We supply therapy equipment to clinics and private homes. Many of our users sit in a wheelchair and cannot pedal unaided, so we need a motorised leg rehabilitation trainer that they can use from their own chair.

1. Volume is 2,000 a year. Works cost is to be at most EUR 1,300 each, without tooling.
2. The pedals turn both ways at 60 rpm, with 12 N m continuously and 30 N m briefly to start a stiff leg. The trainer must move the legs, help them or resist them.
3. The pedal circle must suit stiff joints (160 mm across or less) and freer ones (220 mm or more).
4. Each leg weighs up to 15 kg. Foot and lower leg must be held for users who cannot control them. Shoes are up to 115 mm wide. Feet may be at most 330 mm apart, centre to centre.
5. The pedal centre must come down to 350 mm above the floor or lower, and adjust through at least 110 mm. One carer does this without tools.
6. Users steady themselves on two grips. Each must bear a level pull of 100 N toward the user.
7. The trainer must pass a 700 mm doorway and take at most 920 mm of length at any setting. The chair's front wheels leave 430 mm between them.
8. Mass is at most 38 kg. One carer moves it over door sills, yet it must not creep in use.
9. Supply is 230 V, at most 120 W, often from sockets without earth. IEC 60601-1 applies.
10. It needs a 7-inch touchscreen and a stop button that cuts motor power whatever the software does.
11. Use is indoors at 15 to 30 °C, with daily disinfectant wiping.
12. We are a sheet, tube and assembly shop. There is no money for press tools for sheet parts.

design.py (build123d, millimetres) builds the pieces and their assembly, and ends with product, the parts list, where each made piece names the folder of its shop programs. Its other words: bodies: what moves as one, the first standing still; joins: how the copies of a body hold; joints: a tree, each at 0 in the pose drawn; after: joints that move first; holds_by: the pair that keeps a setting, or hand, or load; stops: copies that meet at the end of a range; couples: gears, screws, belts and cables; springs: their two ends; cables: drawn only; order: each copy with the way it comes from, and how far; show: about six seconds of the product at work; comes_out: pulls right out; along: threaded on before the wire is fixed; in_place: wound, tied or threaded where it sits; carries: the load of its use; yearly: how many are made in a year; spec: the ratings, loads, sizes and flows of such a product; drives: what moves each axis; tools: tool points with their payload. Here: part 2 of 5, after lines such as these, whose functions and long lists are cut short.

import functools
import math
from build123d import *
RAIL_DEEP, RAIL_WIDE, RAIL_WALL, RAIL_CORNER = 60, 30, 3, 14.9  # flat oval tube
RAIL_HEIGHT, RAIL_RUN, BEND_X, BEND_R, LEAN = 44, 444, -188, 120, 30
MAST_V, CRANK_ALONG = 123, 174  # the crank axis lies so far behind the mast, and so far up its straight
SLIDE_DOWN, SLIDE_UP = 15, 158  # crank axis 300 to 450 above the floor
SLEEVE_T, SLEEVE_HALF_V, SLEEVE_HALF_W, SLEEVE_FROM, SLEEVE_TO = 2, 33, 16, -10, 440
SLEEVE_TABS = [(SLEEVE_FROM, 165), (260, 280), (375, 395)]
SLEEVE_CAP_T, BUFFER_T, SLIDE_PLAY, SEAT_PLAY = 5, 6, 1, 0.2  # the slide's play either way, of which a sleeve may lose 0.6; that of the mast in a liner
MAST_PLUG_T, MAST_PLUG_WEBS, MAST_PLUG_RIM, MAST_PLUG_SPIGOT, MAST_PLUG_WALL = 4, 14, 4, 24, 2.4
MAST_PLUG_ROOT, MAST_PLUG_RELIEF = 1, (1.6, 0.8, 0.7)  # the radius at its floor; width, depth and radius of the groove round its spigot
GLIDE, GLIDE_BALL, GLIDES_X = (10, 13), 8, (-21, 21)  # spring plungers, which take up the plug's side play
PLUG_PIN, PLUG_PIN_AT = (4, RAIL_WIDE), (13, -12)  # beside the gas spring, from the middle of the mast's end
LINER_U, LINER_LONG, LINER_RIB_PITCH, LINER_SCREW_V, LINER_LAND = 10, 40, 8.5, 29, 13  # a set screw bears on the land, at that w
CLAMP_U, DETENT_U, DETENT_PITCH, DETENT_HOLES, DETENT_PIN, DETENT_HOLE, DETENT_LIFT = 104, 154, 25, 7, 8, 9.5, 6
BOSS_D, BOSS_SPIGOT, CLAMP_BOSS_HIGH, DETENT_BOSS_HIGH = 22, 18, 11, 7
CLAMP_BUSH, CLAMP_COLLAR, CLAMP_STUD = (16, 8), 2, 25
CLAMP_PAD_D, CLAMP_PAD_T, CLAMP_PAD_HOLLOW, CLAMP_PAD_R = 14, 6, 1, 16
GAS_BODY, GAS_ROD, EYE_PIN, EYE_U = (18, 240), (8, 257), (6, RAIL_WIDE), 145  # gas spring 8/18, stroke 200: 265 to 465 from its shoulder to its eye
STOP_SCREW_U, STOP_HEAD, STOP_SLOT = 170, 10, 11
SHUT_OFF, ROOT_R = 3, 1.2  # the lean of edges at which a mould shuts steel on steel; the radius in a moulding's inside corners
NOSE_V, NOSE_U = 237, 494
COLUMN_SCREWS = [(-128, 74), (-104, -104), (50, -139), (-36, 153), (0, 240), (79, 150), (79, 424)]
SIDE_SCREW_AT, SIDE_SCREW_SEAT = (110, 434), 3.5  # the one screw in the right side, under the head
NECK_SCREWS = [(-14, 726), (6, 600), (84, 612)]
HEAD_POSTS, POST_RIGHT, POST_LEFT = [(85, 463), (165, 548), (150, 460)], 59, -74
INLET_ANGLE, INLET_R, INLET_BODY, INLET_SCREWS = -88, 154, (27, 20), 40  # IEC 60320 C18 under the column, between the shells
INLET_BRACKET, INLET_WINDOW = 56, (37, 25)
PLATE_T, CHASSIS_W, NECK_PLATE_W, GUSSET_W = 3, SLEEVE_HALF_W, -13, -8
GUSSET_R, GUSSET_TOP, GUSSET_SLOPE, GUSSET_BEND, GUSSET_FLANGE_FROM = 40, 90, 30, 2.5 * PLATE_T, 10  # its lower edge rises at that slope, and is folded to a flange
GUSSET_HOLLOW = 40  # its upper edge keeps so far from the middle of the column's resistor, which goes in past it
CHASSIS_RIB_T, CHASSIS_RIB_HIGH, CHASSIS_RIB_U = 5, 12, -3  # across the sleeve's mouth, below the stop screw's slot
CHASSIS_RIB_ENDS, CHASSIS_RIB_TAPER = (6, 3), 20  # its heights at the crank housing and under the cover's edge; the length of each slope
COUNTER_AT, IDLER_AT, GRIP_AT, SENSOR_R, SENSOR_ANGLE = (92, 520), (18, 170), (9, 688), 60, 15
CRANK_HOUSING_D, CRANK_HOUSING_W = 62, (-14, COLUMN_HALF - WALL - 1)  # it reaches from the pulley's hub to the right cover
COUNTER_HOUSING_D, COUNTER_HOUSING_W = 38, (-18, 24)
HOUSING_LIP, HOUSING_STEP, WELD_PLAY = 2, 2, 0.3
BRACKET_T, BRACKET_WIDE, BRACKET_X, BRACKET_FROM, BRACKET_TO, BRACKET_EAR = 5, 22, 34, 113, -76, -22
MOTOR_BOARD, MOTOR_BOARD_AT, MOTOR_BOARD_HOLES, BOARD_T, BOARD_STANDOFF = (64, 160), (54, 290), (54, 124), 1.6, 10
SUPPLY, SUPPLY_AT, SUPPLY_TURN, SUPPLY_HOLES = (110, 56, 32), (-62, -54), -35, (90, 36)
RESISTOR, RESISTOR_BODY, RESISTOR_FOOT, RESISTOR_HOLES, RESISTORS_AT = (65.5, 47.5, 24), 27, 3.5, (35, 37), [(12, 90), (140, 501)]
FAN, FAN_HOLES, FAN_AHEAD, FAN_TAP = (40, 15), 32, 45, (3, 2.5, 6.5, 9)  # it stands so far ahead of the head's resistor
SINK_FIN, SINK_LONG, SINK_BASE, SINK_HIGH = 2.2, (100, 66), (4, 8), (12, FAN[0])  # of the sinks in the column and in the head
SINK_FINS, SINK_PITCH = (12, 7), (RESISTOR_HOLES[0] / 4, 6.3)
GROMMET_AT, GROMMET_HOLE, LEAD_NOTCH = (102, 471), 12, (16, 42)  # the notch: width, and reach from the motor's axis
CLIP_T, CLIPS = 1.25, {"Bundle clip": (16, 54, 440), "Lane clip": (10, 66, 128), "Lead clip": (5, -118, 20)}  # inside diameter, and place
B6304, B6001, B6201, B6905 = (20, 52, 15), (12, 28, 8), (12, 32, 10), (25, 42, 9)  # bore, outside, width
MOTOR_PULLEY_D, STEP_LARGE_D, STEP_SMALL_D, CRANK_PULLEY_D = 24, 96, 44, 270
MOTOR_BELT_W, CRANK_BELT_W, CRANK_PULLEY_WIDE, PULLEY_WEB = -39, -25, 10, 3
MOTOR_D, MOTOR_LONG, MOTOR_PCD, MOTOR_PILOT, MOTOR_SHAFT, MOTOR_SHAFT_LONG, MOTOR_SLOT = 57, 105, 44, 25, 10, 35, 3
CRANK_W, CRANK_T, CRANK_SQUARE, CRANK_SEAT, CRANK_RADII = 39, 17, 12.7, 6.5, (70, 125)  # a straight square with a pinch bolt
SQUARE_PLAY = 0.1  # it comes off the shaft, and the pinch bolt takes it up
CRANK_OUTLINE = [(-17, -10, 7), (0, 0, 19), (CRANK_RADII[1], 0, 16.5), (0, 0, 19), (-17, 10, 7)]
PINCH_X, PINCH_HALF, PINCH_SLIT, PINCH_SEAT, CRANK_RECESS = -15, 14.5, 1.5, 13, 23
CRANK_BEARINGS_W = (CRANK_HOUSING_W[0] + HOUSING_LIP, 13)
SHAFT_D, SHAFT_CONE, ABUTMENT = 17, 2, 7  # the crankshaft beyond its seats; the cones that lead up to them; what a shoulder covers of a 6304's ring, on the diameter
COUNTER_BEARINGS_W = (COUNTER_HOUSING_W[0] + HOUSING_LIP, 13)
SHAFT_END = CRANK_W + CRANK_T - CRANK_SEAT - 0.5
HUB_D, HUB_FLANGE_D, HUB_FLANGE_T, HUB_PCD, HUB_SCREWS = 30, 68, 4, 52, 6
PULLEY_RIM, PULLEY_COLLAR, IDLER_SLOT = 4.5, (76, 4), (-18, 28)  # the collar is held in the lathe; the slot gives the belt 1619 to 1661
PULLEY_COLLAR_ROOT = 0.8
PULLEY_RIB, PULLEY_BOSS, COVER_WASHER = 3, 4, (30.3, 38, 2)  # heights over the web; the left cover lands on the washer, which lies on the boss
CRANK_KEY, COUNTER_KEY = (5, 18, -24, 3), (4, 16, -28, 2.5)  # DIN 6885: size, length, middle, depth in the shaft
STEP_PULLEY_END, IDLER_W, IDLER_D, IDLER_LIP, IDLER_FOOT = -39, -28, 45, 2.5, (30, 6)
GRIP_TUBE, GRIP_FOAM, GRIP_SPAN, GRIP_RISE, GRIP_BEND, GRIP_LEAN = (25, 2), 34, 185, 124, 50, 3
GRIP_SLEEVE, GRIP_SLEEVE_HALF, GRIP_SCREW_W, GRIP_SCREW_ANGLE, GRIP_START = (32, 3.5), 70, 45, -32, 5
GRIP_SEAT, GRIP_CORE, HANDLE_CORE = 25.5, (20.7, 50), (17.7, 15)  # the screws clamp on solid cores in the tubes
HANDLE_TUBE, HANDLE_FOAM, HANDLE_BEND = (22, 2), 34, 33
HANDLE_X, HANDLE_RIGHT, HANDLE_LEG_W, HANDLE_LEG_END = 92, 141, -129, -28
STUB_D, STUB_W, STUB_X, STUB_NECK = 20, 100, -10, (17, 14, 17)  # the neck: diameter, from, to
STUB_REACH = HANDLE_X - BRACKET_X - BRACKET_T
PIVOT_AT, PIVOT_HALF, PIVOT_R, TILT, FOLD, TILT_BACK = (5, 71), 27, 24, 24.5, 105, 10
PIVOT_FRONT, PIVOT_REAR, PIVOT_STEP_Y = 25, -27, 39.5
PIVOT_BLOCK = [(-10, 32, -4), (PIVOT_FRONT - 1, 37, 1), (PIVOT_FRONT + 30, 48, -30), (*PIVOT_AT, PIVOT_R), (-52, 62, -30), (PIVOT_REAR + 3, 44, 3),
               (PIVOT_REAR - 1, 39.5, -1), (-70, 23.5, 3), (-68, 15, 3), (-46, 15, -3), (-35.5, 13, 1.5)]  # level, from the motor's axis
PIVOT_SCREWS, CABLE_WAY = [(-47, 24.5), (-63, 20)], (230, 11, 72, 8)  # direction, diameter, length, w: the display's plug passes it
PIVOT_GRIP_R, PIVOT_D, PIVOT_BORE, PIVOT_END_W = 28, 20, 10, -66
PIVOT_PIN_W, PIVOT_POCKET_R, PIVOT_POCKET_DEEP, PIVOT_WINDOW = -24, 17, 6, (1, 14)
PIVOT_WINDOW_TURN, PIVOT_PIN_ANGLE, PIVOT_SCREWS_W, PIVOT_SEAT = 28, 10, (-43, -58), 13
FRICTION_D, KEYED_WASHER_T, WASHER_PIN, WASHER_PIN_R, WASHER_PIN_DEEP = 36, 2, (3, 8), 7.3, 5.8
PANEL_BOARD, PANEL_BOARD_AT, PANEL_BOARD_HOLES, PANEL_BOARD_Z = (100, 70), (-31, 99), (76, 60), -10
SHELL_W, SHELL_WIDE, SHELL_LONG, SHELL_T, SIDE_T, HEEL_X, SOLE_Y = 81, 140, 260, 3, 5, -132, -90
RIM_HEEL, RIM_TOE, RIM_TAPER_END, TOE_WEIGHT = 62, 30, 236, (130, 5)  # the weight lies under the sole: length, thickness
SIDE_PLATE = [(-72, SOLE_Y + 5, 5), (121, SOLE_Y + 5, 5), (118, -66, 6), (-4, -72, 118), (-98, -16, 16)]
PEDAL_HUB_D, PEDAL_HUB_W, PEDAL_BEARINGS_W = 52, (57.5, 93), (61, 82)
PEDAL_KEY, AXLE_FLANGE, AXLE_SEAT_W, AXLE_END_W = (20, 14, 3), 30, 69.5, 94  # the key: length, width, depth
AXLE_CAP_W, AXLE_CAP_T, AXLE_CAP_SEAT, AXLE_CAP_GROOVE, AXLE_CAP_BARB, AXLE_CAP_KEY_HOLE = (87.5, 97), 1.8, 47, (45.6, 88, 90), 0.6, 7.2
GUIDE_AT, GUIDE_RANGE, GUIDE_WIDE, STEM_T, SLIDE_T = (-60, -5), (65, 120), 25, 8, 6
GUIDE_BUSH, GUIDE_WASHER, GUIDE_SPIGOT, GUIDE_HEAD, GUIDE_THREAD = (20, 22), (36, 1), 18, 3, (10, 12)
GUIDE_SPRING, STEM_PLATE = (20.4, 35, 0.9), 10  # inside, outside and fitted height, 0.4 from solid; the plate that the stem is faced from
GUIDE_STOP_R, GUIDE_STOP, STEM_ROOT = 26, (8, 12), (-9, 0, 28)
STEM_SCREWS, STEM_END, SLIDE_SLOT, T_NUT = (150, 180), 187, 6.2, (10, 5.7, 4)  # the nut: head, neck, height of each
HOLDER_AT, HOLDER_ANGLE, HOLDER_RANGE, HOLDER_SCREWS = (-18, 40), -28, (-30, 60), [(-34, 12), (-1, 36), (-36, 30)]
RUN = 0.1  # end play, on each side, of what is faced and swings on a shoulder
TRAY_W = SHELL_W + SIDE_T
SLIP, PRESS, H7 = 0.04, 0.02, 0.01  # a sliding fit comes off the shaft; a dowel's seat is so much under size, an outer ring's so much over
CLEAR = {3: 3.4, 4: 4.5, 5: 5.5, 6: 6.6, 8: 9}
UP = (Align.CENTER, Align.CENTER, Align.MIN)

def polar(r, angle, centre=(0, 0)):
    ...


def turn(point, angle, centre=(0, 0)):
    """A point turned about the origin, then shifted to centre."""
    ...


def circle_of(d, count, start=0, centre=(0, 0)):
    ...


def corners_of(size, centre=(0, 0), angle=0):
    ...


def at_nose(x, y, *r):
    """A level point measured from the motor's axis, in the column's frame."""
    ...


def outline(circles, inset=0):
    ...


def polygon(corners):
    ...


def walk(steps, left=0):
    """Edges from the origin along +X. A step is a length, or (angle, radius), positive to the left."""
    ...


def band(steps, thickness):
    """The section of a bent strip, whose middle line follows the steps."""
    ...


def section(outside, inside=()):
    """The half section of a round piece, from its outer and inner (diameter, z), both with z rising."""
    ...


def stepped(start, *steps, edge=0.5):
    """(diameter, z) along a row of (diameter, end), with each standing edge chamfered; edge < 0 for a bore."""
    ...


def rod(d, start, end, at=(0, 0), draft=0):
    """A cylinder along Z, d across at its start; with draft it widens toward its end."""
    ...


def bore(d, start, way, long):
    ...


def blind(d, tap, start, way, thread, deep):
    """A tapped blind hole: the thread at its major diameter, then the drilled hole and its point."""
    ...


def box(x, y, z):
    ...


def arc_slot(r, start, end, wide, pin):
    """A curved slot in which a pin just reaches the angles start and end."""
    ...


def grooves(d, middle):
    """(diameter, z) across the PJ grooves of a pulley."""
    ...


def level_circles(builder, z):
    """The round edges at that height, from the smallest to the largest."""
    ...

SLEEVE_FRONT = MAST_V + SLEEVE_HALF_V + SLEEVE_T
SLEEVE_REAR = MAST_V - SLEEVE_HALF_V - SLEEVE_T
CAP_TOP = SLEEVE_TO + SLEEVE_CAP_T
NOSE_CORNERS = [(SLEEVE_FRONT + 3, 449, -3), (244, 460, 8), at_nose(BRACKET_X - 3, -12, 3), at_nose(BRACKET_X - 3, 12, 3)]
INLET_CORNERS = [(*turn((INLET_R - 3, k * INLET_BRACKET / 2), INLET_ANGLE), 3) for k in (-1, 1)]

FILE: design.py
CHASSIS = [(SLEEVE_FRONT - 4, -10, 4), *NOSE_CORNERS, at_nose(20, 28, 8), at_nose(-33, 33, 3), (140, 575.5, -12), (-4, 714, 38), (14, 450, -30), (-44, 188, -20),
           (*COLUMN_SCREWS[3], 10), (-64, 88, -25), (*COLUMN_SCREWS[0], 10), (*COLUMN_SCREWS[1], 10), *INLET_CORNERS, (*COLUMN_SCREWS[2], 10), (76, -52, -28)]
CHASSIS_WINDOW = [(38, 250, 8), (70, 250, 8), (70, 335, 8), (38, 335, 8)]
NECK_PLATE = [(SLEEVE_FRONT, CAP_TOP, 0), *NOSE_CORNERS, at_nose(0, 0, 33), at_nose(-40, 15, -8), (130, 551, -22), (*GRIP_AT, 25), (40, 505, -25), (76, CAP_TOP + 8, 8)]
BELT_LINE = math.degrees(math.atan2(NOSE_U - COUNTER_AT[1], NOSE_V - COUNTER_AT[0]))
MOTOR_SCREWS = circle_of(MOTOR_PCD, 4, 45 - LEAN, (NOSE_V, NOSE_U))
BOARD_POSTS = corners_of(MOTOR_BOARD_HOLES, MOTOR_BOARD_AT)
SUPPLY_SCREWS = corners_of(SUPPLY_HOLES, SUPPLY_AT, SUPPLY_TURN)
RESISTOR_SCREWS = [corners_of(RESISTOR_HOLES, at, angle) for at, angle in zip(RESISTORS_AT, (0, 90))]
SENSOR_AT = polar(SENSOR_R, SENSOR_ANGLE)
CLIP_SCREWS = [(v + d / 2 + 7, u) for d, v, u in CLIPS.values()]
LINER_SCREWS = [(MAST_V + k * LINER_SCREW_V, LINER_U + LINER_RIB_PITCH / 2) for k in (1, -1)]  # their tips stand between two ribs
CHASSIS_THREADS = {3: [*CLIP_SCREWS, SIDE_SCREW_AT], 4: RESISTOR_SCREWS[1], 5: LINER_SCREWS}


def holes(d, places):
    """Round holes in the open sketch."""
    with Locations(*places):
        Circle(d / 2, mode=Mode.SUBTRACT)


def make_chassis_plate():
    with BuildPart() as plate:
        with BuildSketch():
            add(outline(CHASSIS))
            add(polygon(CHASSIS_WINDOW), mode=Mode.SUBTRACT)
            holes(CRANK_HOUSING_D - HOUSING_STEP + WELD_PLAY, [(0, 0)])
            holes(COUNTER_HOUSING_D - HOUSING_STEP + WELD_PLAY, [COUNTER_AT])
            holes(GRIP_SLEEVE[0] + WELD_PLAY, [GRIP_AT])
            with Locations((NOSE_V, NOSE_U)):
                SlotCenterToCenter(MOTOR_SLOT, MOTOR_D + 1, rotation=BELT_LINE, mode=Mode.SUBTRACT)
                RectangleRounded(LEAD_NOTCH[1], LEAD_NOTCH[0], 4, align=(Align.MAX, Align.CENTER), mode=Mode.SUBTRACT)  # the motor's leads pass here
            holes(CLEAR[3], SUPPLY_SCREWS)
            holes(CLEAR[4], COLUMN_SCREWS + NECK_SCREWS + HEAD_POSTS + RESISTOR_SCREWS[0])
            for start, end in SLEEVE_TABS:  # the sleeve's tabs spring against their slots' inner edges
                with Locations(*[(MAST_V + k * (SLEEVE_HALF_V + PLATE_T / 2), (start + end) / 2) for k in (1, -1)]):
                    Rectangle(PLATE_T, end - start + 0.4, mode=Mode.SUBTRACT)
            holes(CLEAR[5], [at_nose(*at) for at in PIVOT_SCREWS])
            holes(4.2, BOARD_POSTS)
            for d, places in CHASSIS_THREADS.items():
                holes(d, places)
            holes(GROMMET_HOLE, [GROMMET_AT])
            with Locations((IDLER_AT[0] + sum(IDLER_SLOT) / 2, IDLER_AT[1])):  # the idler slides here to tighten the belt
                SlotCenterToCenter(IDLER_SLOT[1] - IDLER_SLOT[0], 8.5, mode=Mode.SUBTRACT)
            low, high = STOP_SCREW_U - SLIDE_UP - STOP_HEAD / 2, STOP_SCREW_U + SLIDE_DOWN + STOP_HEAD / 2 + 2
            with Locations((MAST_V, (low + high) / 2)):  # the stop screw's head meets the lower end
                SlotOverall(high - low, STOP_SLOT, rotation=90, mode=Mode.SUBTRACT)
        extrude(amount=PLATE_T)
    return plate.part


def make_inlet_bracket():
    with BuildPart() as bracket:
        with BuildSketch():
            Rectangle(INLET_BRACKET, 2 * CHASSIS_W)
            RectangleRounded(INLET_BODY[0] + 0.4, INLET_BODY[1] + 0.4, 2, mode=Mode.SUBTRACT)
            holes(3, circle_of(INLET_SCREWS, 2))
        extrude(amount=PLATE_T)
    return bracket.part


def make_neck_plate():
    with BuildPart() as plate:
        with BuildSketch():
            add(outline(NECK_PLATE))
            holes(COUNTER_HOUSING_D + WELD_PLAY, [COUNTER_AT])
            holes(GRIP_SLEEVE[0] + WELD_PLAY, [GRIP_AT])
            holes(10, [HEAD_POSTS[0], HEAD_POSTS[2]])
            with Locations((NOSE_V, NOSE_U)):  # the motor slides here to tighten its belt
                SlotCenterToCenter(MOTOR_SLOT, MOTOR_PILOT + 0.4, rotation=BELT_LINE, mode=Mode.SUBTRACT)
            with Locations(*MOTOR_SCREWS):
                SlotCenterToCenter(MOTOR_SLOT, CLEAR[5], rotation=BELT_LINE, mode=Mode.SUBTRACT)
        extrude(amount=PLATE_T)
    return plate.part


def on_gusset(along, out=0):
    """A place so far along the gusset's lower edge from the crank axis, and so far outside it."""
    return turn((along, -GUSSET_R - out), GUSSET_SLOPE)


def gusset_reach(out):
    """How far along that edge the sleeve stands, so far outside it."""
    return (SLEEVE_REAR - on_gusset(0, out)[0]) / math.cos(math.radians(GUSSET_SLOPE))


GUSSET = [(*on_gusset(gusset_reach(0)), 0), (SLEEVE_REAR, GUSSET_TOP, 0), (*RESISTORS_AT[0], -GUSSET_HOLLOW), (0, 0, GUSSET_R)]
GUSSET_PATH = [(90, GUSSET_BEND), CHASSIS_W - GUSSET_W - PLATE_T / 2 - GUSSET_BEND]
GUSSET_FLANGE_TO = gusset_reach(GUSSET_BEND + PLATE_T / 2)


def make_gusset():
    """Braces the crank housing. Its flange is welded to the chassis plate and across the sleeve's rear leg, and keeps the sleeve's mouth square."""
    fold = facing((*on_gusset(GUSSET_FLANGE_FROM), PLATE_T / 2), (*polar(-1, GUSSET_SLOPE), 0), (*polar(1, GUSSET_SLOPE - 90), 0))
    with BuildPart() as plate:
        with BuildSketch():
            add(outline(GUSSET))
            holes(CRANK_HOUSING_D + WELD_PLAY, [(0, 0)])
            holes(8, [SENSOR_AT])
        extrude(amount=PLATE_T)
        extrude(fold * band(GUSSET_PATH, PLATE_T), GUSSET_FLANGE_TO - GUSSET_FLANGE_FROM, dir=(*polar(1, GUSSET_SLOPE), 0))
    return plate.part


def make_chassis_rib():
    """Stands on the chassis plate, fillet welded on both sides from the crank housing across the sleeve's mouth, and takes the pedals' rocking off the tabs' welds."""
    start, end = (CRANK_HOUSING_D - HOUSING_STEP) / 2, MAST_V + SLEEVE_HALF_V
    with BuildPart() as rib:
        with BuildSketch():
            add(polygon([(start, 0), (end, 0), (end, CHASSIS_RIB_ENDS[1]), (end - CHASSIS_RIB_TAPER, CHASSIS_RIB_HIGH),
                         (start + CHASSIS_RIB_TAPER, CHASSIS_RIB_HIGH), (start, CHASSIS_RIB_ENDS[0])]))
        extrude(amount=CHASSIS_RIB_T)
    return rib.part


SLEEVE_LEG = 2 * SLEEVE_HALF_W - SLEEVE_T
SLEEVE_PATH = [SLEEVE_LEG, (90, 1.5 * SLEEVE_T), 2 * (SLEEVE_HALF_V - SLEEVE_T), (90, 1.5 * SLEEVE_T), SLEEVE_LEG]
SLEEVE_HOLES = [(BOSS_SPIGOT + 0.2, (SLEEVE_HALF_W, -SLEEVE_T / 2, u - SLEEVE_FROM), (0, 1, 0)) for u in (CLAMP_U, DETENT_U)]  # in the front leg


def make_sleeve():
    """A channel that the chassis plate closes. Z runs along the mast, X from the plate to the web."""
    with BuildPart() as sleeve:
        extrude(band(SLEEVE_PATH, SLEEVE_T), SLEEVE_TO - SLEEVE_FROM, dir=(0, 0, 1))
        for start, end in SLEEVE_TABS:
            with Locations(*[(-PLATE_T / 2, y, start - SLEEVE_FROM) for y in (0, 2 * SLEEVE_HALF_V + SLEEVE_T)]):
                Box(PLATE_T, SLEEVE_T, end - start, align=UP)
        add([bore(*hole, SLEEVE_T) for hole in SLEEVE_HOLES], mode=Mode.SUBTRACT)
    return sleeve.part


def make_sleeve_cap():
    with BuildPart() as cap:
        with BuildSketch():
            add(polygon([(SLEEVE_REAR - MAST_V, -SLEEVE_HALF_W), (SLEEVE_FRONT - MAST_V, -SLEEVE_HALF_W), (SLEEVE_FRONT - MAST_V, SLEEVE_HALF_W + SLEEVE_T, 4), (SLEEVE_REAR - MAST_V, SLEEVE_HALF_W + SLEEVE_T, 4)]))
            holes(8.5, [(0, 0)])
        extrude(amount=SLEEVE_CAP_T)
    return cap.part


MAST_PLUG_HEAD = (2 * SLEEVE_HALF_V - SLIDE_PLAY, 2 * SLEEVE_HALF_W - SLIDE_PLAY - RUN)
BUFFER, BUFFER_Z = (60, 26, 4), MAST_PLUG_T + MAST_PLUG_WEBS  # long, wide, corner; its seat
GLIDE_Y, GLIDE_Z = SLEEVE_HALF_W - SLIDE_PLAY, MAST_PLUG_T + MAST_PLUG_WEBS / 2  # the plungers' faces


def mast_plug_head():
    """A webbed cup on the mast's end. Its -Y side runs on the chassis plate; its rim holds the buffer and leads into the sleeve."""
    back, cross = GLIDE_Y - GLIDE[1] - MAST_PLUG_WALL / 2, GAS_BODY[0] / 2 + MAST_PLUG_WALL
    with BuildPart() as room:
        with BuildSketch(Plane.XY.offset(BUFFER_Z)) as pockets:
            RectangleRounded(*BUFFER)
            with Locations(*[(x, y) for x in GLIDES_X for y in (back, back + GLIDE[0] / 2)]):  # one web backs the plunger, and one guides it
                Rectangle(2 * (GLIDES_X[1] - cross), MAST_PLUG_WALL - 0.2, mode=Mode.SUBTRACT)
            with GridLocations(2 * cross, 0, 2, 1):
                Rectangle(MAST_PLUG_WALL - 0.2, BUFFER[1], mode=Mode.SUBTRACT)
            fillet([corner for corner in pockets.vertices() if abs(corner.X) < 2 * cross or abs(corner.Y) < BUFFER[1] / 2 - BUFFER[2] - 0.1], ROOT_R)
        extrude(amount=-MAST_PLUG_WEBS, taper=0.5)
        fillet(room.edges().group_by(Axis.Z)[0], MAST_PLUG_ROOT)
        with BuildSketch(Plane.XY.offset(BUFFER_Z)):
            RectangleRounded(*BUFFER)
        extrude(amount=MAST_PLUG_RIM, taper=-0.5)
    with BuildPart() as head:
        with BuildSketch():
            with Locations((0, GLIDE_Y)):
                RectangleRounded(*MAST_PLUG_HEAD, 6, align=(Align.CENTER, Align.MAX))
        extrude(amount=BUFFER_Z + MAST_PLUG_RIM, taper=0.5)
        chamfer(head.edges().group_by(Axis.Z)[-1], 1)
        add(room.part, mode=Mode.SUBTRACT)
    return head.part


PLUG_HOLES = [(PLUG_PIN[0] + 0.5, (PLUG_PIN_AT[0], -RAIL_WIDE / 2, PLUG_PIN_AT[1]), (0, 1, 0), RAIL_WIDE),
              *((GLIDE[0] - 0.1, (x, GLIDE_Y, GLIDE_Z), (0, -1, 0), GLIDE[1]) for x in GLIDES_X)]


def make_mast_plug(drilled=True):
    """The slide's upper bearing. Crush ribs centre it in the mast and a pin keeps it there; its hole centres the gas spring."""
    long, wide, rib = RAIL_DEEP - 2 * RAIL_WALL, RAIL_WIDE - 2 * RAIL_WALL, 2
    groove, deep, groove_r = MAST_PLUG_RELIEF
    with BuildPart() as hollow:
        with BuildSketch():
            SlotOverall(long - 0.4 - 2 * MAST_PLUG_WALL, wide - 0.4 - 2 * MAST_PLUG_WALL)
        extrude(amount=-MAST_PLUG_SPIGOT, taper=-0.5)
        fillet(hollow.edges().group_by(Axis.Z)[-1], MAST_PLUG_ROOT)
    with BuildPart() as plug:
        add(mast_plug_head())
        with BuildSketch():  # the spigot's root is rounded in a groove, so that the mast's end seats beside it
            SlotOverall(long - 0.4 + 2 * groove, wide - 0.4 + 2 * groove)
        extrude(amount=deep, mode=Mode.SUBTRACT)
        with BuildSketch(Plane.XY.offset(deep)):
            SlotOverall(long - 0.4, wide - 0.4)
        extrude(amount=-deep - MAST_PLUG_SPIGOT, taper=0.5)
        fillet(plug.edges().filter_by_position(Axis.Z, deep - 0.01, deep + 0.01), groove_r)
        ribs = [*corners_of(((long - wide) / 2, wide + 0.06 - rib)), *circle_of(long + 0.06 - rib, 2)]
        add([rod(rib, 0, end, at, k * 0.55) for at in ribs for end, k in ((4 - MAST_PLUG_SPIGOT, -1), (2 * deep, 1))])
        add([hollow.part, rod(GAS_BODY[0] + 0.6, MAST_PLUG_T + MAST_PLUG_ROOT, -MAST_PLUG_ROOT, draft=0.5)], mode=Mode.SUBTRACT)
        if drilled:
            add([bore(*hole) for hole in PLUG_HOLES], mode=Mode.SUBTRACT)
    return plug.part


def make_buffer():
    """The rubber stop on which the sleeve's cap lands; it is cut a little larger than its pocket."""
    long, wide, corner = BUFFER
    with BuildPart() as buffer:
        with BuildSketch():
            RectangleRounded(long + 0.3, wide + 0.3, corner)
            holes(GAS_BODY[0] + 1, [(0, 0)])
        extrude(amount=BUFFER_T)
    return buffer.part


BRACKET_BEND = 1.5 * BRACKET_T
BRACKET_PATH = [BRACKET_FROM - BRACKET_TO - BRACKET_T / 2 - BRACKET_BEND, (90, BRACKET_BEND), BRACKET_X + BRACKET_T / 2 - BRACKET_BEND - BRACKET_EAR]
BRACKET_HOLES = [((BRACKET_FROM - STUB_W, -BRACKET_T / 2, 0), (0, 1, 0)), ((BRACKET_FROM - BRACKET_TO, BRACKET_X + BRACKET_T / 2 - STUB_X, 0), (-1, 0, 0))]


def make_handle_bracket():
    with BuildPart() as bracket:
        extrude(band(BRACKET_PATH, BRACKET_T), BRACKET_WIDE / 2, both=True)
        add([bore(5, *hole, BRACKET_T) for hole in BRACKET_HOLES], mode=Mode.SUBTRACT)
    return bracket.part


def housing_bore(bearing, ends, last, groove, abutment=4.5):
    """One straight seat, into which both bearings slide, between a lip and a circlip groove (diameter, width). It is bored after welding."""
    (start, end), d, lip, clip = ends, bearing[1] + H7, bearing[1] - abutment, last + bearing[2]
    return [(lip, start), (lip, start + HOUSING_LIP), (d, start + HOUSING_LIP), (d, clip), (groove[0], clip), (groove[0], clip + groove[1]), (d, clip + groove[1]), (d, end - 0.5), (d + 1, end)]


CLIP_52, CLIP_42, CLIP_28 = (55, 2.15), (44.5, 1.85), (29.4, 1.3)  # DIN 472 grooves
# The housings' shoulders square them on the chassis plate, and set the belts' planes.
CRANK_HOUSING = (stepped(CRANK_HOUSING_W[0], (CRANK_HOUSING_D, CHASSIS_W), (CRANK_HOUSING_D - HOUSING_STEP, CRANK_HOUSING_W[1]), edge=0.3),
                 housing_bore(B6304, CRANK_HOUSING_W, CRANK_BEARINGS_W[1], CLIP_52, ABUTMENT))
COUNTER_HOUSING = (stepped(COUNTER_HOUSING_W[0], (COUNTER_HOUSING_D, CHASSIS_W), (COUNTER_HOUSING_D - HOUSING_STEP, COUNTER_HOUSING_W[1]), edge=0.3),
                   housing_bore(B6001, COUNTER_HOUSING_W, COUNTER_BEARINGS_W[1], CLIP_28))

CLAMP_BORE, CLAMP_TAPPED = CLAMP_BUSH[0] - 1.5, CLAMP_BOSS_HIGH - CLAMP_BUSH[1] - 2.5  # the pad goes in through the thread
CLAMP_BOSS = (stepped(-SLEEVE_T, (BOSS_SPIGOT, 0), (BOSS_D, CLAMP_BOSS_HIGH), edge=0.4),
              [(CLAMP_BORE, -SLEEVE_T), (CLAMP_BORE, CLAMP_TAPPED), (CLAMP_BUSH[0], CLAMP_TAPPED), (CLAMP_BUSH[0], CLAMP_BOSS_HIGH)])
DETENT_BOSS = stepped(-SLEEVE_T, (BOSS_SPIGOT, 0), (BOSS_D, DETENT_BOSS_HIGH), edge=0.4), [(14, -SLEEVE_T), (14, DETENT_BOSS_HIGH)]


def make_round(profile):
    """A plain turned piece, from its outer and inner (diameter, z)."""
    with BuildPart() as piece:
        revolve(section(*profile), Axis.Z)
    return piece.part


def make_crank_housing():
    return make_round(CRANK_HOUSING)


def make_counter_housing():
    return make_round(COUNTER_HOUSING)


def make_clamp_boss():
    return make_round(CLAMP_BOSS)


def make_detent_boss():
    return make_round(DETENT_BOSS)


def make_clamp_pad():
    """Hollowed to the mast's round edge, on which it seats itself and bridges the detent holes."""
    with BuildPart() as pad:
        add(rod(CLAMP_PAD_D, -CLAMP_PAD_HOLLOW, CLAMP_PAD_T))
        add(bore(2 * CLAMP_PAD_R, (-CLAMP_PAD_D, 0, -CLAMP_PAD_R), (1, 0, 0), 2 * CLAMP_PAD_D), mode=Mode.SUBTRACT)
    return pad.part


LINER_R, LINER_FOOT = RAIL_WIDE / 2 + SEAT_PLAY, 7
LINER_BACK = SLEEVE_HALF_V - (RAIL_DEEP - RAIL_WIDE) / 2 - SLIDE_PLAY / 2 + SEAT_PLAY


def liner_form():
    """A ribbed half shell in the sleeve's mouth. Z points from the centre of the mast's round edge to the sleeve's leg."""
    web, plate = -SLEEVE_HALF_W, SLEEVE_HALF_W - SLIDE_PLAY  # its screw sets it against the web, however deep the sleeve is; the clamp seats the mast in the rear one
    rib = polygon([(web, LINER_FOOT), (plate, LINER_FOOT), (plate - 0.25, LINER_BACK - 2), (plate - 2, LINER_BACK), (web + 2, LINER_BACK), (web + 0.25, LINER_BACK - 2)])
    land = polygon([(LINER_LAND - 2.6, LINER_FOOT), (LINER_LAND + 0.05, LINER_FOOT), (LINER_LAND - 0.05, LINER_BACK), (LINER_LAND - 2.4, LINER_BACK)])
    with BuildPart() as ribs:
        with BuildSketch(Plane.YZ):
            with Locations((0, LINER_FOOT)):
                with GridLocations(LINER_RIB_PITCH, 0, 5, 1):
                    Trapezoid(3, LINER_BACK, 89, align=(Align.CENTER, Align.MIN))
        extrude(amount=RAIL_WIDE, both=True)
        extrude(Plane.XZ * rib, LINER_LONG, both=True, mode=Mode.INTERSECT)
    with BuildPart() as form:
        with BuildSketch(Plane.XZ):
            Circle(LINER_BACK - 0.3)
            add(rib, mode=Mode.INTERSECT)
        extrude(amount=LINER_LONG / 2, both=True)
        add(ribs.solids())
        extrude(Plane.XZ * land, LINER_RIB_PITCH, both=True)
        with BuildSketch(Plane.YZ):  # the mould shuts on the slant of its ends
            with Locations((0, LINER_FOOT)):
                Trapezoid(LINER_LONG, LINER_BACK, 90 - SHUT_OFF, align=(Align.CENTER, Align.MIN))
        extrude(amount=RAIL_WIDE, both=True, mode=Mode.INTERSECT)
    return form.part


def make_liner():
    with BuildPart() as liner:
        add(liner_form())
        add(bore(2 * LINER_R, (0, -LINER_LONG, 0), (0, 1, 0), 2 * LINER_LONG), mode=Mode.SUBTRACT)
    return liner.part


def sink_section(k, middle=0, land=0):
    """The corners of the sink in the column (0) or the head (1): tapered fins about that middle, on a base that reaches back to land."""
    base, high, root, tip = SINK_BASE[k], SINK_HIGH[k], SINK_FIN / 2 + 0.3, SINK_FIN / 2 - 0.3
    places = [middle + ((SINK_FINS[k] - 1) / 2 - n) * SINK_PITCH[k] for n in range(SINK_FINS[k])]
    fins = [corner for x in places for corner in ((x + root, base), (x + tip, high), (x - tip, high), (x - root, base))]
    rear = min(land, fins[-1][0] - 1)
    return [(rear, 0), (fins[0][0], 0), *fins, (rear, base)]


COLUMN_SINK, HEAD_SINK = sink_section(0), sink_section(1, FAN_AHEAD, -RESISTOR[1] / 2)
FAN_SCREWS = [(FAN_AHEAD + k * FAN_HOLES / 2, (FAN[0] - FAN_HOLES) / 2, SINK_LONG[1] / 2) for k in (-1, 1)]


def make_column_sink():
    """Lies behind the column's resistor, whose screws draw it on the plate. Z runs down its fins."""
    with BuildPart() as sink:
        extrude(polygon(COLUMN_SINK), SINK_LONG[0] / 2, both=True)
        add([bore(4, (x, 0, z), (0, 1, 0), SINK_BASE[0]) for x, z in corners_of(RESISTOR_HOLES)], mode=Mode.SUBTRACT)
    return sink.part


def make_head_sink():
    """Carries the head's resistor on its land, and on its end the fan, which draws through the fins."""
    with BuildPart() as sink:
        extrude(polygon(HEAD_SINK), SINK_LONG[1] / 2, both=True)
        add([bore(CLEAR[4], (x, 0, z), (0, 1, 0), SINK_BASE[1]) for x, z in corners_of(RESISTOR_HOLES[::-1])], mode=Mode.SUBTRACT)
        add([blind(*FAN_TAP[:2], at, (0, 0, -1), *FAN_TAP[2:]) for at in FAN_SCREWS], mode=Mode.SUBTRACT)
    return sink.part


# ================================================================ Drive, with Z as in the column's frame

SPACER_W, SHAFT_COLLAR = CRANK_BEARINGS_W[1] + B6304[2], B6304[0] + ABUTMENT
CRANKSHAFT = [*stepped(-SHAFT_END, (SHAFT_D - SLIP, 0))[:2], (SHAFT_D - SLIP, CRANK_BEARINGS_W[0]),
              (B6304[0], CRANK_BEARINGS_W[0] + SHAFT_CONE), (B6304[0], CRANK_BEARINGS_W[0] + B6304[2]),
              *stepped(CRANK_BEARINGS_W[0] + B6304[2], (SHAFT_COLLAR, CRANK_BEARINGS_W[1])),
              (B6304[0], CRANK_BEARINGS_W[1]), (B6304[0], SPACER_W - SHAFT_CONE),
              (SHAFT_D - SLIP, SPACER_W), *stepped(0, (SHAFT_D - SLIP, SHAFT_END))[2:]]
COUNTER_END = STEP_PULLEY_END + 0.5
COUNTERSHAFT = stepped(COUNTER_END, (B6001[0] - SLIP, COUNTER_BEARINGS_W[0] + 0.5), (B6001[0], COUNTER_BEARINGS_W[0] + B6001[2]), (15, COUNTER_BEARINGS_W[1]), (B6001[0], COUNTER_BEARINGS_W[1] + B6001[2] + 0.5))
SHAFT_TAP, COUNTER_TAP = (8, 6.8, 17, 21), (5, 4.2, 12, 15)  # thread, drill, and their depths
PULLEY_FACE, PULLEY_SCREWS = CRANK_BELT_W + CRANK_PULLEY_WIDE / 2, circle_of(HUB_PCD, HUB_SCREWS, 30)
CRANK_HUB = (stepped(-CRANK_W, (HUB_D, PULLEY_FACE), (HUB_FLANGE_D, PULLEY_FACE + HUB_FLANGE_T), (SHAFT_COLLAR, CRANK_BEARINGS_W[0]), edge=0.3),
             stepped(-CRANK_W, (SHAFT_D, CRANK_BEARINGS_W[0]), edge=-0.5))
CRANK_SPACER = stepped(SPACER_W, (SHAFT_COLLAR, SPACER_W + 2), (HUB_D, CRANK_W), edge=0.3), stepped(SPACER_W, (SHAFT_D + 0.5, CRANK_W), edge=-0.3)
STEP_LARGE_W, STEP_SMALL_END = (MOTOR_BELT_W - 6, MOTOR_BELT_W + 6), COUNTER_HOUSING_W[0] - 0.7
STEP_PULLEY = (stepped(STEP_LARGE_W[0], (STEP_LARGE_D, STEP_LARGE_W[1]), (STEP_SMALL_D, STEP_SMALL_END), (22, COUNTER_BEARINGS_W[0] - 1), (16, COUNTER_BEARINGS_W[0]), edge=0.3),
               stepped(STEP_LARGE_W[0], (STEP_LARGE_D - 12, STEP_PULLEY_END), (B6001[0], COUNTER_BEARINGS_W[0]), edge=-0.4))
MOTOR_W = NECK_PLATE_W + PLATE_T
MOTOR_PULLEY_W, MOTOR_GRUB_W = (MOTOR_W - MOTOR_SHAFT_LONG, NECK_PLATE_W - 3), -26
MOTOR_PULLEY = stepped(MOTOR_PULLEY_W[0], (MOTOR_PULLEY_D, MOTOR_PULLEY_W[1])), stepped(MOTOR_PULLEY_W[0], (MOTOR_SHAFT, MOTOR_PULLEY_W[1]), edge=-0.5)
IDLER_POST = stepped(IDLER_W - 2.25, (B6201[0], IDLER_W + B6201[2]), (18, CHASSIS_W - IDLER_FOOT[1]), (IDLER_FOOT[0], CHASSIS_W), edge=0.2)
IDLER_SEAT = B6201[1] - 0.01  # M7, as the outer ring turns
IDLER_PULLEY = (stepped(IDLER_W - IDLER_LIP, (IDLER_D, IDLER_W + B6201[2]), edge=0.3),
                [(B6201[1] - 5, IDLER_W - IDLER_LIP), (B6201[1] - 5, IDLER_W), (IDLER_SEAT, IDLER_W), (IDLER_SEAT, IDLER_W + B6201[2] - 0.5), (B6201[1] + 1, IDLER_W + B6201[2])])
IDLER_GROOVE = (11.5, IDLER_W - 1.1, IDLER_W)  # DIN 471


def relief(d, start, end):
    """What a square groove takes from a shaft."""
    return rod(d + 6, start, end).cut(rod(d, start, end))


def grooved(outside, *rows):
    """An outer profile with rows (diameter, middle) of PJ grooves let into it."""
    points = list(outside)
    for d, middle in rows:
        k = next(k for k, (_, z) in enumerate(points) if z > middle)
        points[k:k] = grooves(d, middle)
    return points


def key_seat(key, d):
    size, long, middle, deep = key
    with BuildPart() as seat:
        with BuildSketch(Plane.YZ.offset(d / 2 - deep)):
            with Locations((0, middle)):
                SlotOverall(long, size, rotation=90)
        extrude(amount=size)
    return seat.part


def keyway_depth(key, d):
    return d / 2 - key[3] + key[0] + 0.7


def keyway(key, d):
    return box((0, keyway_depth(key, d)), (-key[0] / 2, key[0] / 2), (-60, 0))


def make_crankshaft():
    with BuildPart() as shaft:
        revolve(section(CRANKSHAFT), Axis.Z)
        for side in (1, -1):
            with BuildSketch(Plane.XY.offset(side * SHAFT_END)):
                Circle(SHAFT_D)
                Rectangle(CRANK_SQUARE - SQUARE_PLAY, CRANK_SQUARE - SQUARE_PLAY, mode=Mode.SUBTRACT)
            extrude(amount=-side * (SHAFT_END - CRANK_W + 0.5), mode=Mode.SUBTRACT)
            add(blind(*SHAFT_TAP[:2], (0, 0, side * SHAFT_END), (0, 0, -side), *SHAFT_TAP[2:]), mode=Mode.SUBTRACT)
        add(key_seat(CRANK_KEY, SHAFT_D), mode=Mode.SUBTRACT)
    return shaft.part


def make_countershaft():
    with BuildPart() as shaft:
        revolve(section(COUNTERSHAFT), Axis.Z)
        add([key_seat(COUNTER_KEY, B6001[0]), blind(*COUNTER_TAP[:2], (0, 0, COUNTER_END), (0, 0, 1), *COUNTER_TAP[2:])], mode=Mode.SUBTRACT)
    return shaft.part


def make_crank_hub():
    with BuildPart() as hub:
        revolve(section(*CRANK_HUB), Axis.Z)
        add([keyway(CRANK_KEY, SHAFT_D), *(rod(4, -CRANK_W, 0, at) for at in PULLEY_SCREWS)], mode=Mode.SUBTRACT)
    return hub.part


def make_crank_spacer():
    return make_round(CRANK_SPACER)


def make_step_pulley():
    with BuildPart() as pulley:
        revolve(section(grooved(STEP_PULLEY[0], (STEP_LARGE_D, MOTOR_BELT_W), (STEP_SMALL_D, CRANK_BELT_W)), STEP_PULLEY[1]), Axis.Z)
        add(keyway(COUNTER_KEY, B6001[0]), mode=Mode.SUBTRACT)
    return pulley.part


def make_motor_pulley():
    with BuildPart() as pulley:
        revolve(section(grooved(MOTOR_PULLEY[0], (MOTOR_PULLEY_D, MOTOR_BELT_W)), MOTOR_PULLEY[1]), Axis.Z)
        add(bore(4, (0, 0, MOTOR_GRUB_W), (1, 0, 0), MOTOR_PULLEY_D), mode=Mode.SUBTRACT)
    return pulley.part


def make_idler_post():
    with BuildPart() as post:
        revolve(section(IDLER_POST), Axis.Z)
        add(relief(*IDLER_GROOVE), mode=Mode.SUBTRACT)
        add(blind(*SHAFT_TAP[:2], (0, 0, CHASSIS_W), (0, 0, -1), *SHAFT_TAP[2:]), mode=Mode.SUBTRACT)
    return post.part


def make_idler_pulley():
    """A plain roller for the belt's back, wider than the belt on both sides."""
    return make_round(IDLER_PULLEY)


MAGNET_AT = polar(SENSOR_R, 22.5)


def crank_pulley_form(stock=0):
    """The wheel without its hollows: with its grooves, or as moulded, with stock on its rim."""
    back, (collar, high) = PULLEY_FACE - CRANK_PULLEY_WIDE, PULLEY_COLLAR
    rim = [(CRANK_PULLEY_D + 2 * stock + 0.2 * bool(stock), back), (CRANK_PULLEY_D + 2 * stock, PULLEY_FACE)]
    with BuildPart() as form:
        revolve(section(rim if stock else grooved(rim, (CRANK_PULLEY_D, CRANK_BELT_W))), Axis.Z)
        revolve(section([(collar, PULLEY_FACE), (collar - 0.1, PULLEY_FACE + high)], [(HUB_FLANGE_D + 2, PULLEY_FACE), (HUB_FLANGE_D + 2.2, PULLEY_FACE + high)]), Axis.Z)
        fillet(level_circles(form, PULLEY_FACE)[:2], PULLEY_COLLAR_ROOT)
        add(rod(6, PULLEY_FACE, PULLEY_FACE - 3, MAGNET_AT), mode=Mode.SUBTRACT)
    return form.part


def make_crank_pulley(stock=0):
    """A ribbed wheel with four PJ grooves and a pocket for the sensor's magnet."""
    web, back, rim = PULLEY_FACE - PULLEY_WEB, PULLEY_FACE - CRANK_PULLEY_WIDE, CRANK_PULLEY_D / 2 - PULLEY_RIM
    top = web - PULLEY_RIB
    with BuildPart() as room:
        revolve(section([(2 * rim + 0.4, back), (2 * rim, web)], [(HUB_D + 5, back), (HUB_D + 5.4, web)]), Axis.Z)
        add(rod(HUB_D + 6, back, web - PULLEY_BOSS))
        revolve(section([(HUB_FLANGE_D + 6, top), (HUB_FLANGE_D + 6.4, web)], [(HUB_FLANGE_D + 2, top), (HUB_FLANGE_D + 1.6, web)]), Axis.Z, mode=Mode.SUBTRACT)
        with BuildSketch(Plane.XY.offset(top)) as ribs:
            with PolarLocations(HUB_FLANGE_D / 2 + 2, 8):
                Rectangle(rim, 2, align=(Align.MIN, Align.CENTER))
        extrude(ribs.faces(), CRANK_PULLEY_WIDE, taper=-1, mode=Mode.SUBTRACT)
        add(rod(10, web - 2, web, MAGNET_AT, 1), mode=Mode.SUBTRACT)
        fillet(room.edges().group_by(Axis.Z)[-1], ROOT_R)
    with BuildPart() as pulley:
        add(crank_pulley_form(stock))
        add([room.part, rod(HUB_D + 0.1, PULLEY_FACE, back, draft=0.5)], mode=Mode.SUBTRACT)
        add([rod(CLEAR[4], PULLEY_FACE, web, at) for at in PULLEY_SCREWS], mode=Mode.SUBTRACT)
        add([rod(52, PULLEY_FACE, web, at) for at in circle_of(196, 8, 22.5)], mode=Mode.SUBTRACT)
    return pulley.part


def crank_forging(stock=0):
    """The crank's drafted body, parted at half its thickness."""
    with BuildPart() as body:
        extrude(outline(CRANK_OUTLINE), CRANK_T / 2 + stock, taper=5)
        if stock:
            fillet(body.edges().group_by(Axis.Z)[-1], stock)
        mirror(about=Plane.XY)
    return body.part


def make_crank():
    half = CRANK_T / 2
    with BuildPart() as crank:
        add(crank_forging())
        with BuildSketch():
            Rectangle(CRANK_SQUARE, CRANK_SQUARE)
            Rectangle(30, PINCH_SLIT, align=(Align.MAX, Align.CENTER))
            with Locations(*[(r, 0) for r in CRANK_RADII]):
                Circle(SHAFT_TAP[0] / 2)
        extrude(amount=half, both=True, mode=Mode.SUBTRACT)
        with BuildSketch(Plane.XY.offset(half)):  # the pedal's axle is keyed in either pocket
            with Locations(*[(r, 0) for r in CRANK_RADII]):
                SlotOverall(*PEDAL_KEY[:2])
        extrude(amount=-PEDAL_KEY[2], mode=Mode.SUBTRACT)
        add([rod(CRANK_RECESS, half - CRANK_SEAT, half), bore(CLEAR[6], (PINCH_X, -20, 0), (0, 1, 0), 40)], mode=Mode.SUBTRACT)
        add([bore(PINCH_SEAT, (PINCH_X, k * PINCH_HALF, 0), (0, k, 0), 10) for k in (1, -1)], mode=Mode.SUBTRACT)
    return crank.part


# ================================================================ Grips, transport handle and display pivot

GRIP_PATH = [GRIP_SPAN - GRIP_BEND - GRIP_START, (90, GRIP_BEND), GRIP_RISE - GRIP_BEND - 3]
HANDLE_PATH = [HANDLE_RIGHT - HANDLE_LEG_W - HANDLE_BEND, (90, HANDLE_BEND), HANDLE_X - HANDLE_BEND - HANDLE_LEG_END]
HANDLE_HOLES = [((HANDLE_RIGHT - STUB_W, 0, 0), (0, -1, 0)), ((HANDLE_RIGHT - HANDLE_LEG_W, HANDLE_X - STUB_X, 0), (1, 0, 0))]  # on the tube's axis, and the way out
GRIP_HOLES = [((GRIP_SCREW_W - GRIP_START, 0, 0), (0, math.sin(math.radians(GRIP_SCREW_ANGLE)), k * math.cos(math.radians(GRIP_SCREW_ANGLE)))) for k in (1, -1)]


def bent_tube(d, wall, path):
    with BuildPart() as tube:
        with BuildSketch(Plane.YZ):
            Circle(d / 2)
            Circle(d / 2 - wall, mode=Mode.SUBTRACT)
        sweep(path=Wire(walk(path)))
    return tube.part


def make_grip_tube():
    with BuildPart() as tube:
        add(bent_tube(*GRIP_TUBE, GRIP_PATH))
        add([bore(CLEAR[5], *hole, GRIP_FOAM) for hole in GRIP_HOLES], mode=Mode.SUBTRACT)  # one for each hand of the piece
    return tube.part


def cross_drilled(size, d, at):
    with BuildPart() as core:
        revolve(section(stepped(0, size)), Axis.Z)
        add(bore(d, (-size[0], 0, at), (1, 0, 0), 2 * size[0]), mode=Mode.SUBTRACT)
    return core.part


def make_grip_core():
    return cross_drilled(GRIP_CORE, 5, GRIP_SCREW_W - GRIP_START)


def make_handle_core():
    return cross_drilled(HANDLE_CORE, CLEAR[5], HANDLE_CORE[1] / 2)


def make_grip_sleeve():
    d = GRIP_SLEEVE[0]
    with BuildPart() as sleeve:
        with BuildSketch():
            Circle(d / 2)
            Circle(GRIP_SEAT / 2, mode=Mode.SUBTRACT)
        extrude(amount=GRIP_SLEEVE_HALF, both=True)
        add([bore(CLEAR[5], (0, 0, side * GRIP_SCREW_W), (1, 0, 0), d) for side in (1, -1)], mode=Mode.SUBTRACT)
    return sleeve.part


def make_handle_tube():
    with BuildPart() as tube:
        add(bent_tube(*HANDLE_TUBE, HANDLE_PATH))
        add([bore(CLEAR[5], at, Vector(way) * k, HANDLE_FOAM) for at, way in HANDLE_HOLES for k in (1, -1)], mode=Mode.SUBTRACT)
    return tube.part


STUB = stepped(0, (STUB_D, STUB_REACH - 6)), [(CLEAR[5], 0), (CLEAR[5], STUB_REACH - 6)]


def make_handle_stub():
    with BuildPart() as stub:
        revolve(section(*STUB), Axis.Z)
        add([relief(*STUB_NECK), bore(HANDLE_TUBE[0], (-STUB_D, 0, STUB_REACH), (1, 0, 0), 2 * STUB_D)], mode=Mode.SUBTRACT)
    return stub.part


PIVOT_GRIP_AT = polar(PIVOT_GRIP_R, CABLE_WAY[0], PIVOT_AT)
PIVOT_TAP, PIVOT_SWING = (5, 4.2, 11, 14), (PIVOT_PIN_ANGLE - TILT_BACK, PIVOT_PIN_ANGLE + FOLD)


def make_pivot_block():
    way, d, long, w = CABLE_WAY
    with BuildPart() as block:
        extrude(outline(PIVOT_BLOCK), PIVOT_HALF, both=True)
        add(box((-80, 40), (0, PIVOT_STEP_Y), (CHASSIS_W, PIVOT_HALF)), mode=Mode.SUBTRACT)  # its foot lies on the chassis plate
        with BuildSketch(Plane.XY.offset(-PIVOT_HALF)):  # the stop pin swings in this sector
            with Locations(PIVOT_AT):
                add(pivot_sector(*PIVOT_SWING))
        extrude(amount=PIVOT_POCKET_DEEP, mode=Mode.SUBTRACT)
        add([rod(PIVOT_D, -PIVOT_HALF, PIVOT_HALF, PIVOT_AT), bore(d, (*PIVOT_AT, w), (*polar(1, way), 0), long + 6), rod(4, PIVOT_HALF, w, PIVOT_GRIP_AT)], mode=Mode.SUBTRACT)
        add([blind(*PIVOT_TAP[:2], (*at, CHASSIS_W), (0, 0, -1), *PIVOT_TAP[2:]) for at in PIVOT_SCREWS], mode=Mode.SUBTRACT)
    return block.part


def pivot_sector(start, end):
    """What a pin of 4 sweeps between two angles."""
    r = PIVOT_POCKET_R - 2
    middle = Wire([Edge.make_line((0, 0), polar(r, start)), Edge.make_three_point_arc(*(polar(r, a) for a in (start, (start + end) / 2, end))), Edge.make_line(polar(r, end), (0, 0))])
    return Face(middle.offset_2d(2))


PIVOT_RELIEF = (8, PIVOT_HALF + 0.6, PIVOT_HALF + 3.6)
PIVOT_SHAFT = (stepped(PIVOT_END_W, (PIVOT_D, -PIVOT_HALF - 3), (30, -PIVOT_HALF - 1), (PIVOT_D - 0.06, PIVOT_RELIEF[1]), (10, PIVOT_HALF + 14), edge=0.4),
               [(PIVOT_BORE, PIVOT_END_W), (PIVOT_BORE, PIVOT_WINDOW[1] + 2), (0, PIVOT_WINDOW[1] + 5), (0, PIVOT_HALF + 14)])
PIVOT_PIN_WAY = polar(1, PIVOT_PIN_ANGLE + TILT - PIVOT_WINDOW_TURN)
PIVOT_SCREW_WAY = polar(1, -PIVOT_WINDOW_TURN)


def make_pivot_shaft():
    """Hollow for the display's cable, which leaves by the window."""
    with BuildPart() as shaft:
        revolve(section(*PIVOT_SHAFT), Axis.Z)
        add([relief(*PIVOT_RELIEF), box((-PIVOT_D, 0), (-PIVOT_D, PIVOT_D), PIVOT_WINDOW), bore(4 - PRESS, (0, 0, PIVOT_PIN_W), (*PIVOT_PIN_WAY, 0), PIVOT_D)], mode=Mode.SUBTRACT)
        add([bore(4, (0, 0, w), (*PIVOT_SCREW_WAY, 0), PIVOT_D) for w in PIVOT_SCREWS_W], mode=Mode.SUBTRACT)
        seat = WASHER_PIN[0] - PRESS
        add(blind(seat, seat - 0.2, (WASHER_PIN_R, 0, PIVOT_RELIEF[1]), (0, 0, -1), WASHER_PIN_DEEP + 0.7, WASHER_PIN_DEEP + 1.2), mode=Mode.SUBTRACT)
    return shaft.part


def make_keyed_washer():
    """Turns with the shaft, so that tilting the display doesn't undo the knob."""
    with BuildPart() as washer:
        with BuildSketch():
            Circle(FRICTION_D / 2)
            holes(10.4, [(0, 0)])
            SlotCenterPoint((WASHER_PIN_R / 2, 0), (WASHER_PIN_R + 0.3, 0), WASHER_PIN[0] + 0.2, mode=Mode.SUBTRACT)
        extrude(amount=KEYED_WASHER_T)
    return washer.part


def bare_board(size, pattern):
    with BuildPart() as board:
        with BuildSketch():
            Rectangle(*size)
            holes(3.2, corners_of(pattern))
        extrude(amount=BOARD_T)
    return board.part


def make_motor_board():
    return bare_board(MOTOR_BOARD, MOTOR_BOARD_HOLES)


def make_panel_board():
    return bare_board(PANEL_BOARD, PANEL_BOARD_HOLES)


# ================================================================ Pedals, foot shells, calf guides and foot holders

CRANK_FACE = CRANK_W + CRANK_T
AXLE_GROOVE = (23.9, PEDAL_BEARINGS_W[1] + B6905[2], PEDAL_BEARINGS_W[1] + B6905[2] + 1.3)  # DIN 471
AXLE_START, AXLE_BORE = CRANK_FACE - PEDAL_KEY[2] + 0.2, 14
PEDAL_AXLE = (stepped(AXLE_START, (PEDAL_KEY[0] + 1, CRANK_FACE), (AXLE_FLANGE, PEDAL_BEARINGS_W[0]), (B6905[0], AXLE_END_W), edge=0.3),
              [(CLEAR[8], AXLE_START), (CLEAR[8], AXLE_SEAT_W), (AXLE_BORE, AXLE_SEAT_W), (AXLE_BORE, AXLE_END_W)])
SPACER_ENDS = PEDAL_BEARINGS_W[0] + B6905[2], PEDAL_BEARINGS_W[1]
AXLE_SPACER = stepped(SPACER_ENDS[0], (AXLE_FLANGE, SPACER_ENDS[1]), edge=0.3), stepped(SPACER_ENDS[0], (B6905[0] + 0.2, SPACER_ENDS[1]), edge=-0.3)
PEDAL_HUB = (stepped(-PEDAL_HUB_W[1], (AXLE_CAP_SEAT, -TRAY_W - 1), (PEDAL_HUB_D - HOUSING_STEP, -SHELL_W), (PEDAL_HUB_D, -PEDAL_HUB_W[0]), edge=0.3),
             housing_bore(B6905, (-PEDAL_HUB_W[1], -PEDAL_HUB_W[0]), -PEDAL_BEARINGS_W[0] - B6905[2], CLIP_42))
PEDAL_HUB_GROOVE = AXLE_CAP_GROOVE[0], -AXLE_CAP_GROOVE[2], -AXLE_CAP_GROOVE[1]
GUIDE_STOP_AT = polar(GUIDE_STOP_R, 270, GUIDE_AT)
GUIDE_JOURNAL = STEM_T + 2 * GUIDE_WASHER[1] + GUIDE_SPRING[2]
GUIDE_STUD = stepped(-SIDE_T, (GUIDE_SPIGOT, 0), (GUIDE_BUSH[0] - SLIP, GUIDE_JOURNAL), edge=0.3), [(GUIDE_THREAD[0], -SIDE_T), (GUIDE_THREAD[0], GUIDE_JOURNAL)]
GUIDE_RELIEF, GUIDE_KEY_HOLES = (8, -2.5, 0), circle_of(24, 2)
GUIDE_BOLT = stepped(-GUIDE_THREAD[1], (GUIDE_THREAD[0], 0), (GUIDE_WASHER[0], GUIDE_HEAD))


def make_pedal_axle():
    """Hollow, so that one screw draws its flange on the crank."""
    with BuildPart() as axle:
        revolve(section(*PEDAL_AXLE), Axis.Z)
        with BuildSketch(Plane.XY.offset(AXLE_START)):
            Circle(AXLE_FLANGE / 2)
            SlotOverall(PEDAL_KEY[0] - 0.1, PEDAL_KEY[1] - 0.1, mode=Mode.SUBTRACT)
        extrude(amount=CRANK_FACE - AXLE_START, mode=Mode.SUBTRACT)
        add(relief(*AXLE_GROOVE), mode=Mode.SUBTRACT)
    return axle.part


def make_axle_spacer():
    return make_round(AXLE_SPACER)


def make_pedal_hub():
    """Z points from the foot to the crank, on whose side it is welded."""
    with BuildPart() as hub:
        revolve(section(*PEDAL_HUB), Axis.Z)
        add(relief(*PEDAL_HUB_GROOVE), mode=Mode.SUBTRACT)
    return hub.part


def axle_cap_form():
    (start, end), d = AXLE_CAP_W, PEDAL_HUB_D - HOUSING_STEP
    with BuildPart() as form:
        add(rod(d, start, end, draft=-1))
        fillet(form.edges().sort_by(Axis.Z)[-1], 2.5)
    return form.part


def make_axle_cap():
    """Shuts the turning axle off from the foot. It clicks into the hub's groove with three barbs, and keeps the axle's screw captive."""
    (start, end), skirt, tip, catch = AXLE_CAP_W, AXLE_CAP_SEAT + 0.4, AXLE_CAP_SEAT - 2 * AXLE_CAP_BARB, AXLE_CAP_GROOVE[2]
    barb = section([(skirt + 0.4, start + 0.2), (skirt + 0.4, catch - RUN)], [(skirt + 0.2, start + 0.2), (tip, catch - 0.6), (tip, catch - RUN)])
    with BuildPart() as cap:
        add(axle_cap_form())
        add([rod(skirt + 0.1, start, PEDAL_HUB_W[1], draft=-0.6), rod(skirt - 3, PEDAL_HUB_W[1], end - AXLE_CAP_T, draft=-1),
             rod(AXLE_CAP_KEY_HOLE, end, end - AXLE_CAP_T, draft=1)], mode=Mode.SUBTRACT)
        for angle in (0, 120, 240):
            revolve(barb.rotate(Axis.Z, angle), Axis.Z, 20)
    return cap.part


def make_guide_stud():
    """The calf guide's journal, welded in flush with the side plate's face, so that nothing meets the ankle."""
    return make_round(GUIDE_STUD)


def make_guide_bolt():
    """Its wide, flat head takes the guide's side loads, and has two holes for a pin spanner."""
    with BuildPart() as bolt:
        revolve(section(GUIDE_BOLT), Axis.Z)
        add([relief(*GUIDE_RELIEF), *(rod(4, 0, GUIDE_HEAD, at) for at in GUIDE_KEY_HOLES)], mode=Mode.SUBTRACT)
    return bolt.part


def make_side_plate():
    with BuildPart() as plate:
        with BuildSketch():
            add(outline(SIDE_PLATE))
            holes(PEDAL_HUB_D - HOUSING_STEP + WELD_PLAY, [(0, 0)])
            holes(GUIDE_SPIGOT + 0.2, [GUIDE_AT])
            holes(GUIDE_STOP[0] + 0.2, [GUIDE_STOP_AT])
            holes(5, HOLDER_SCREWS)
        extrude(amount=SIDE_T)
    return plate.part


HEEL_R = (SHELL_WIDE - SHELL_T) / 2
RIM_LEG = SHELL_LONG - SHELL_WIDE / 2
RIM_PATH = [RIM_LEG, (180, HEEL_R), RIM_LEG]
RIM_SIDE = [(-5, 0), (SHELL_LONG, 0), (SHELL_LONG, 8, 3), (RIM_TAPER_END, RIM_TOE, 20), (-5, RIM_HEEL + 5 * (RIM_HEEL - RIM_TOE) / RIM_TAPER_END)]  # from the heel, and up

def make_shell_rim():
    """Heel cup and side walls. It starts at the toe, runs along X to the heel, and stands on Z."""
    with BuildPart() as rim:
        extrude(band(RIM_PATH, SHELL_T), RIM_HEEL, dir=(0, 0, 1))
        extrude(Plane((SHELL_LONG, -5, 0), (-1, 0, 0), (0, 1, 0)) * polygon(RIM_SIDE), SHELL_WIDE + 10, dir=(0, 1, 0), mode=Mode.INTERSECT)
    return rim.part


SOLE_R, SOLE_TOP = HEEL_R - SHELL_T / 2 - 0.1, SOLE_Y + TOE_WEIGHT[1] + SHELL_T


def make_sole():
    with BuildPart() as sole:
        extrude(outline([(RIM_LEG, 0, SOLE_R), (2, SOLE_R - 2, 2), (2, 2 - SOLE_R, 2)]), SHELL_T)
    return sole.part


def make_toe_weight():
    """Balances the calf guide, so that the empty shell hangs sole down."""
    with BuildPart() as weight:
        with BuildSketch():
            RectangleRounded(TOE_WEIGHT[0], 2 * SOLE_R, 2, align=(Align.MIN, Align.CENTER))
        extrude(amount=TOE_WEIGHT[1])
    return weight.part


def make_calf_stem():
    """X runs up the shin from the hinge."""
    with BuildPart() as stem:
        with BuildSketch():
            add(outline([STEM_ROOT, *((STEM_END - 6, k * (GUIDE_WIDE / 2 - 6), 6) for k in (-1, 1))]))
            holes(GUIDE_BUSH[1] - PRESS, [(0, 0)])
            holes(5, [(STEM_SCREWS[0], 0)])
            holes(CLEAR[5], [(STEM_SCREWS[1], 0)])
            add(arc_slot(GUIDE_STOP_R, 270 - GUIDE_RANGE[1], 270 - GUIDE_RANGE[0], GUIDE_STOP[0] + 0.8, GUIDE_STOP[0]), mode=Mode.SUBTRACT)
        extrude(amount=STEM_T)
    return stem.part
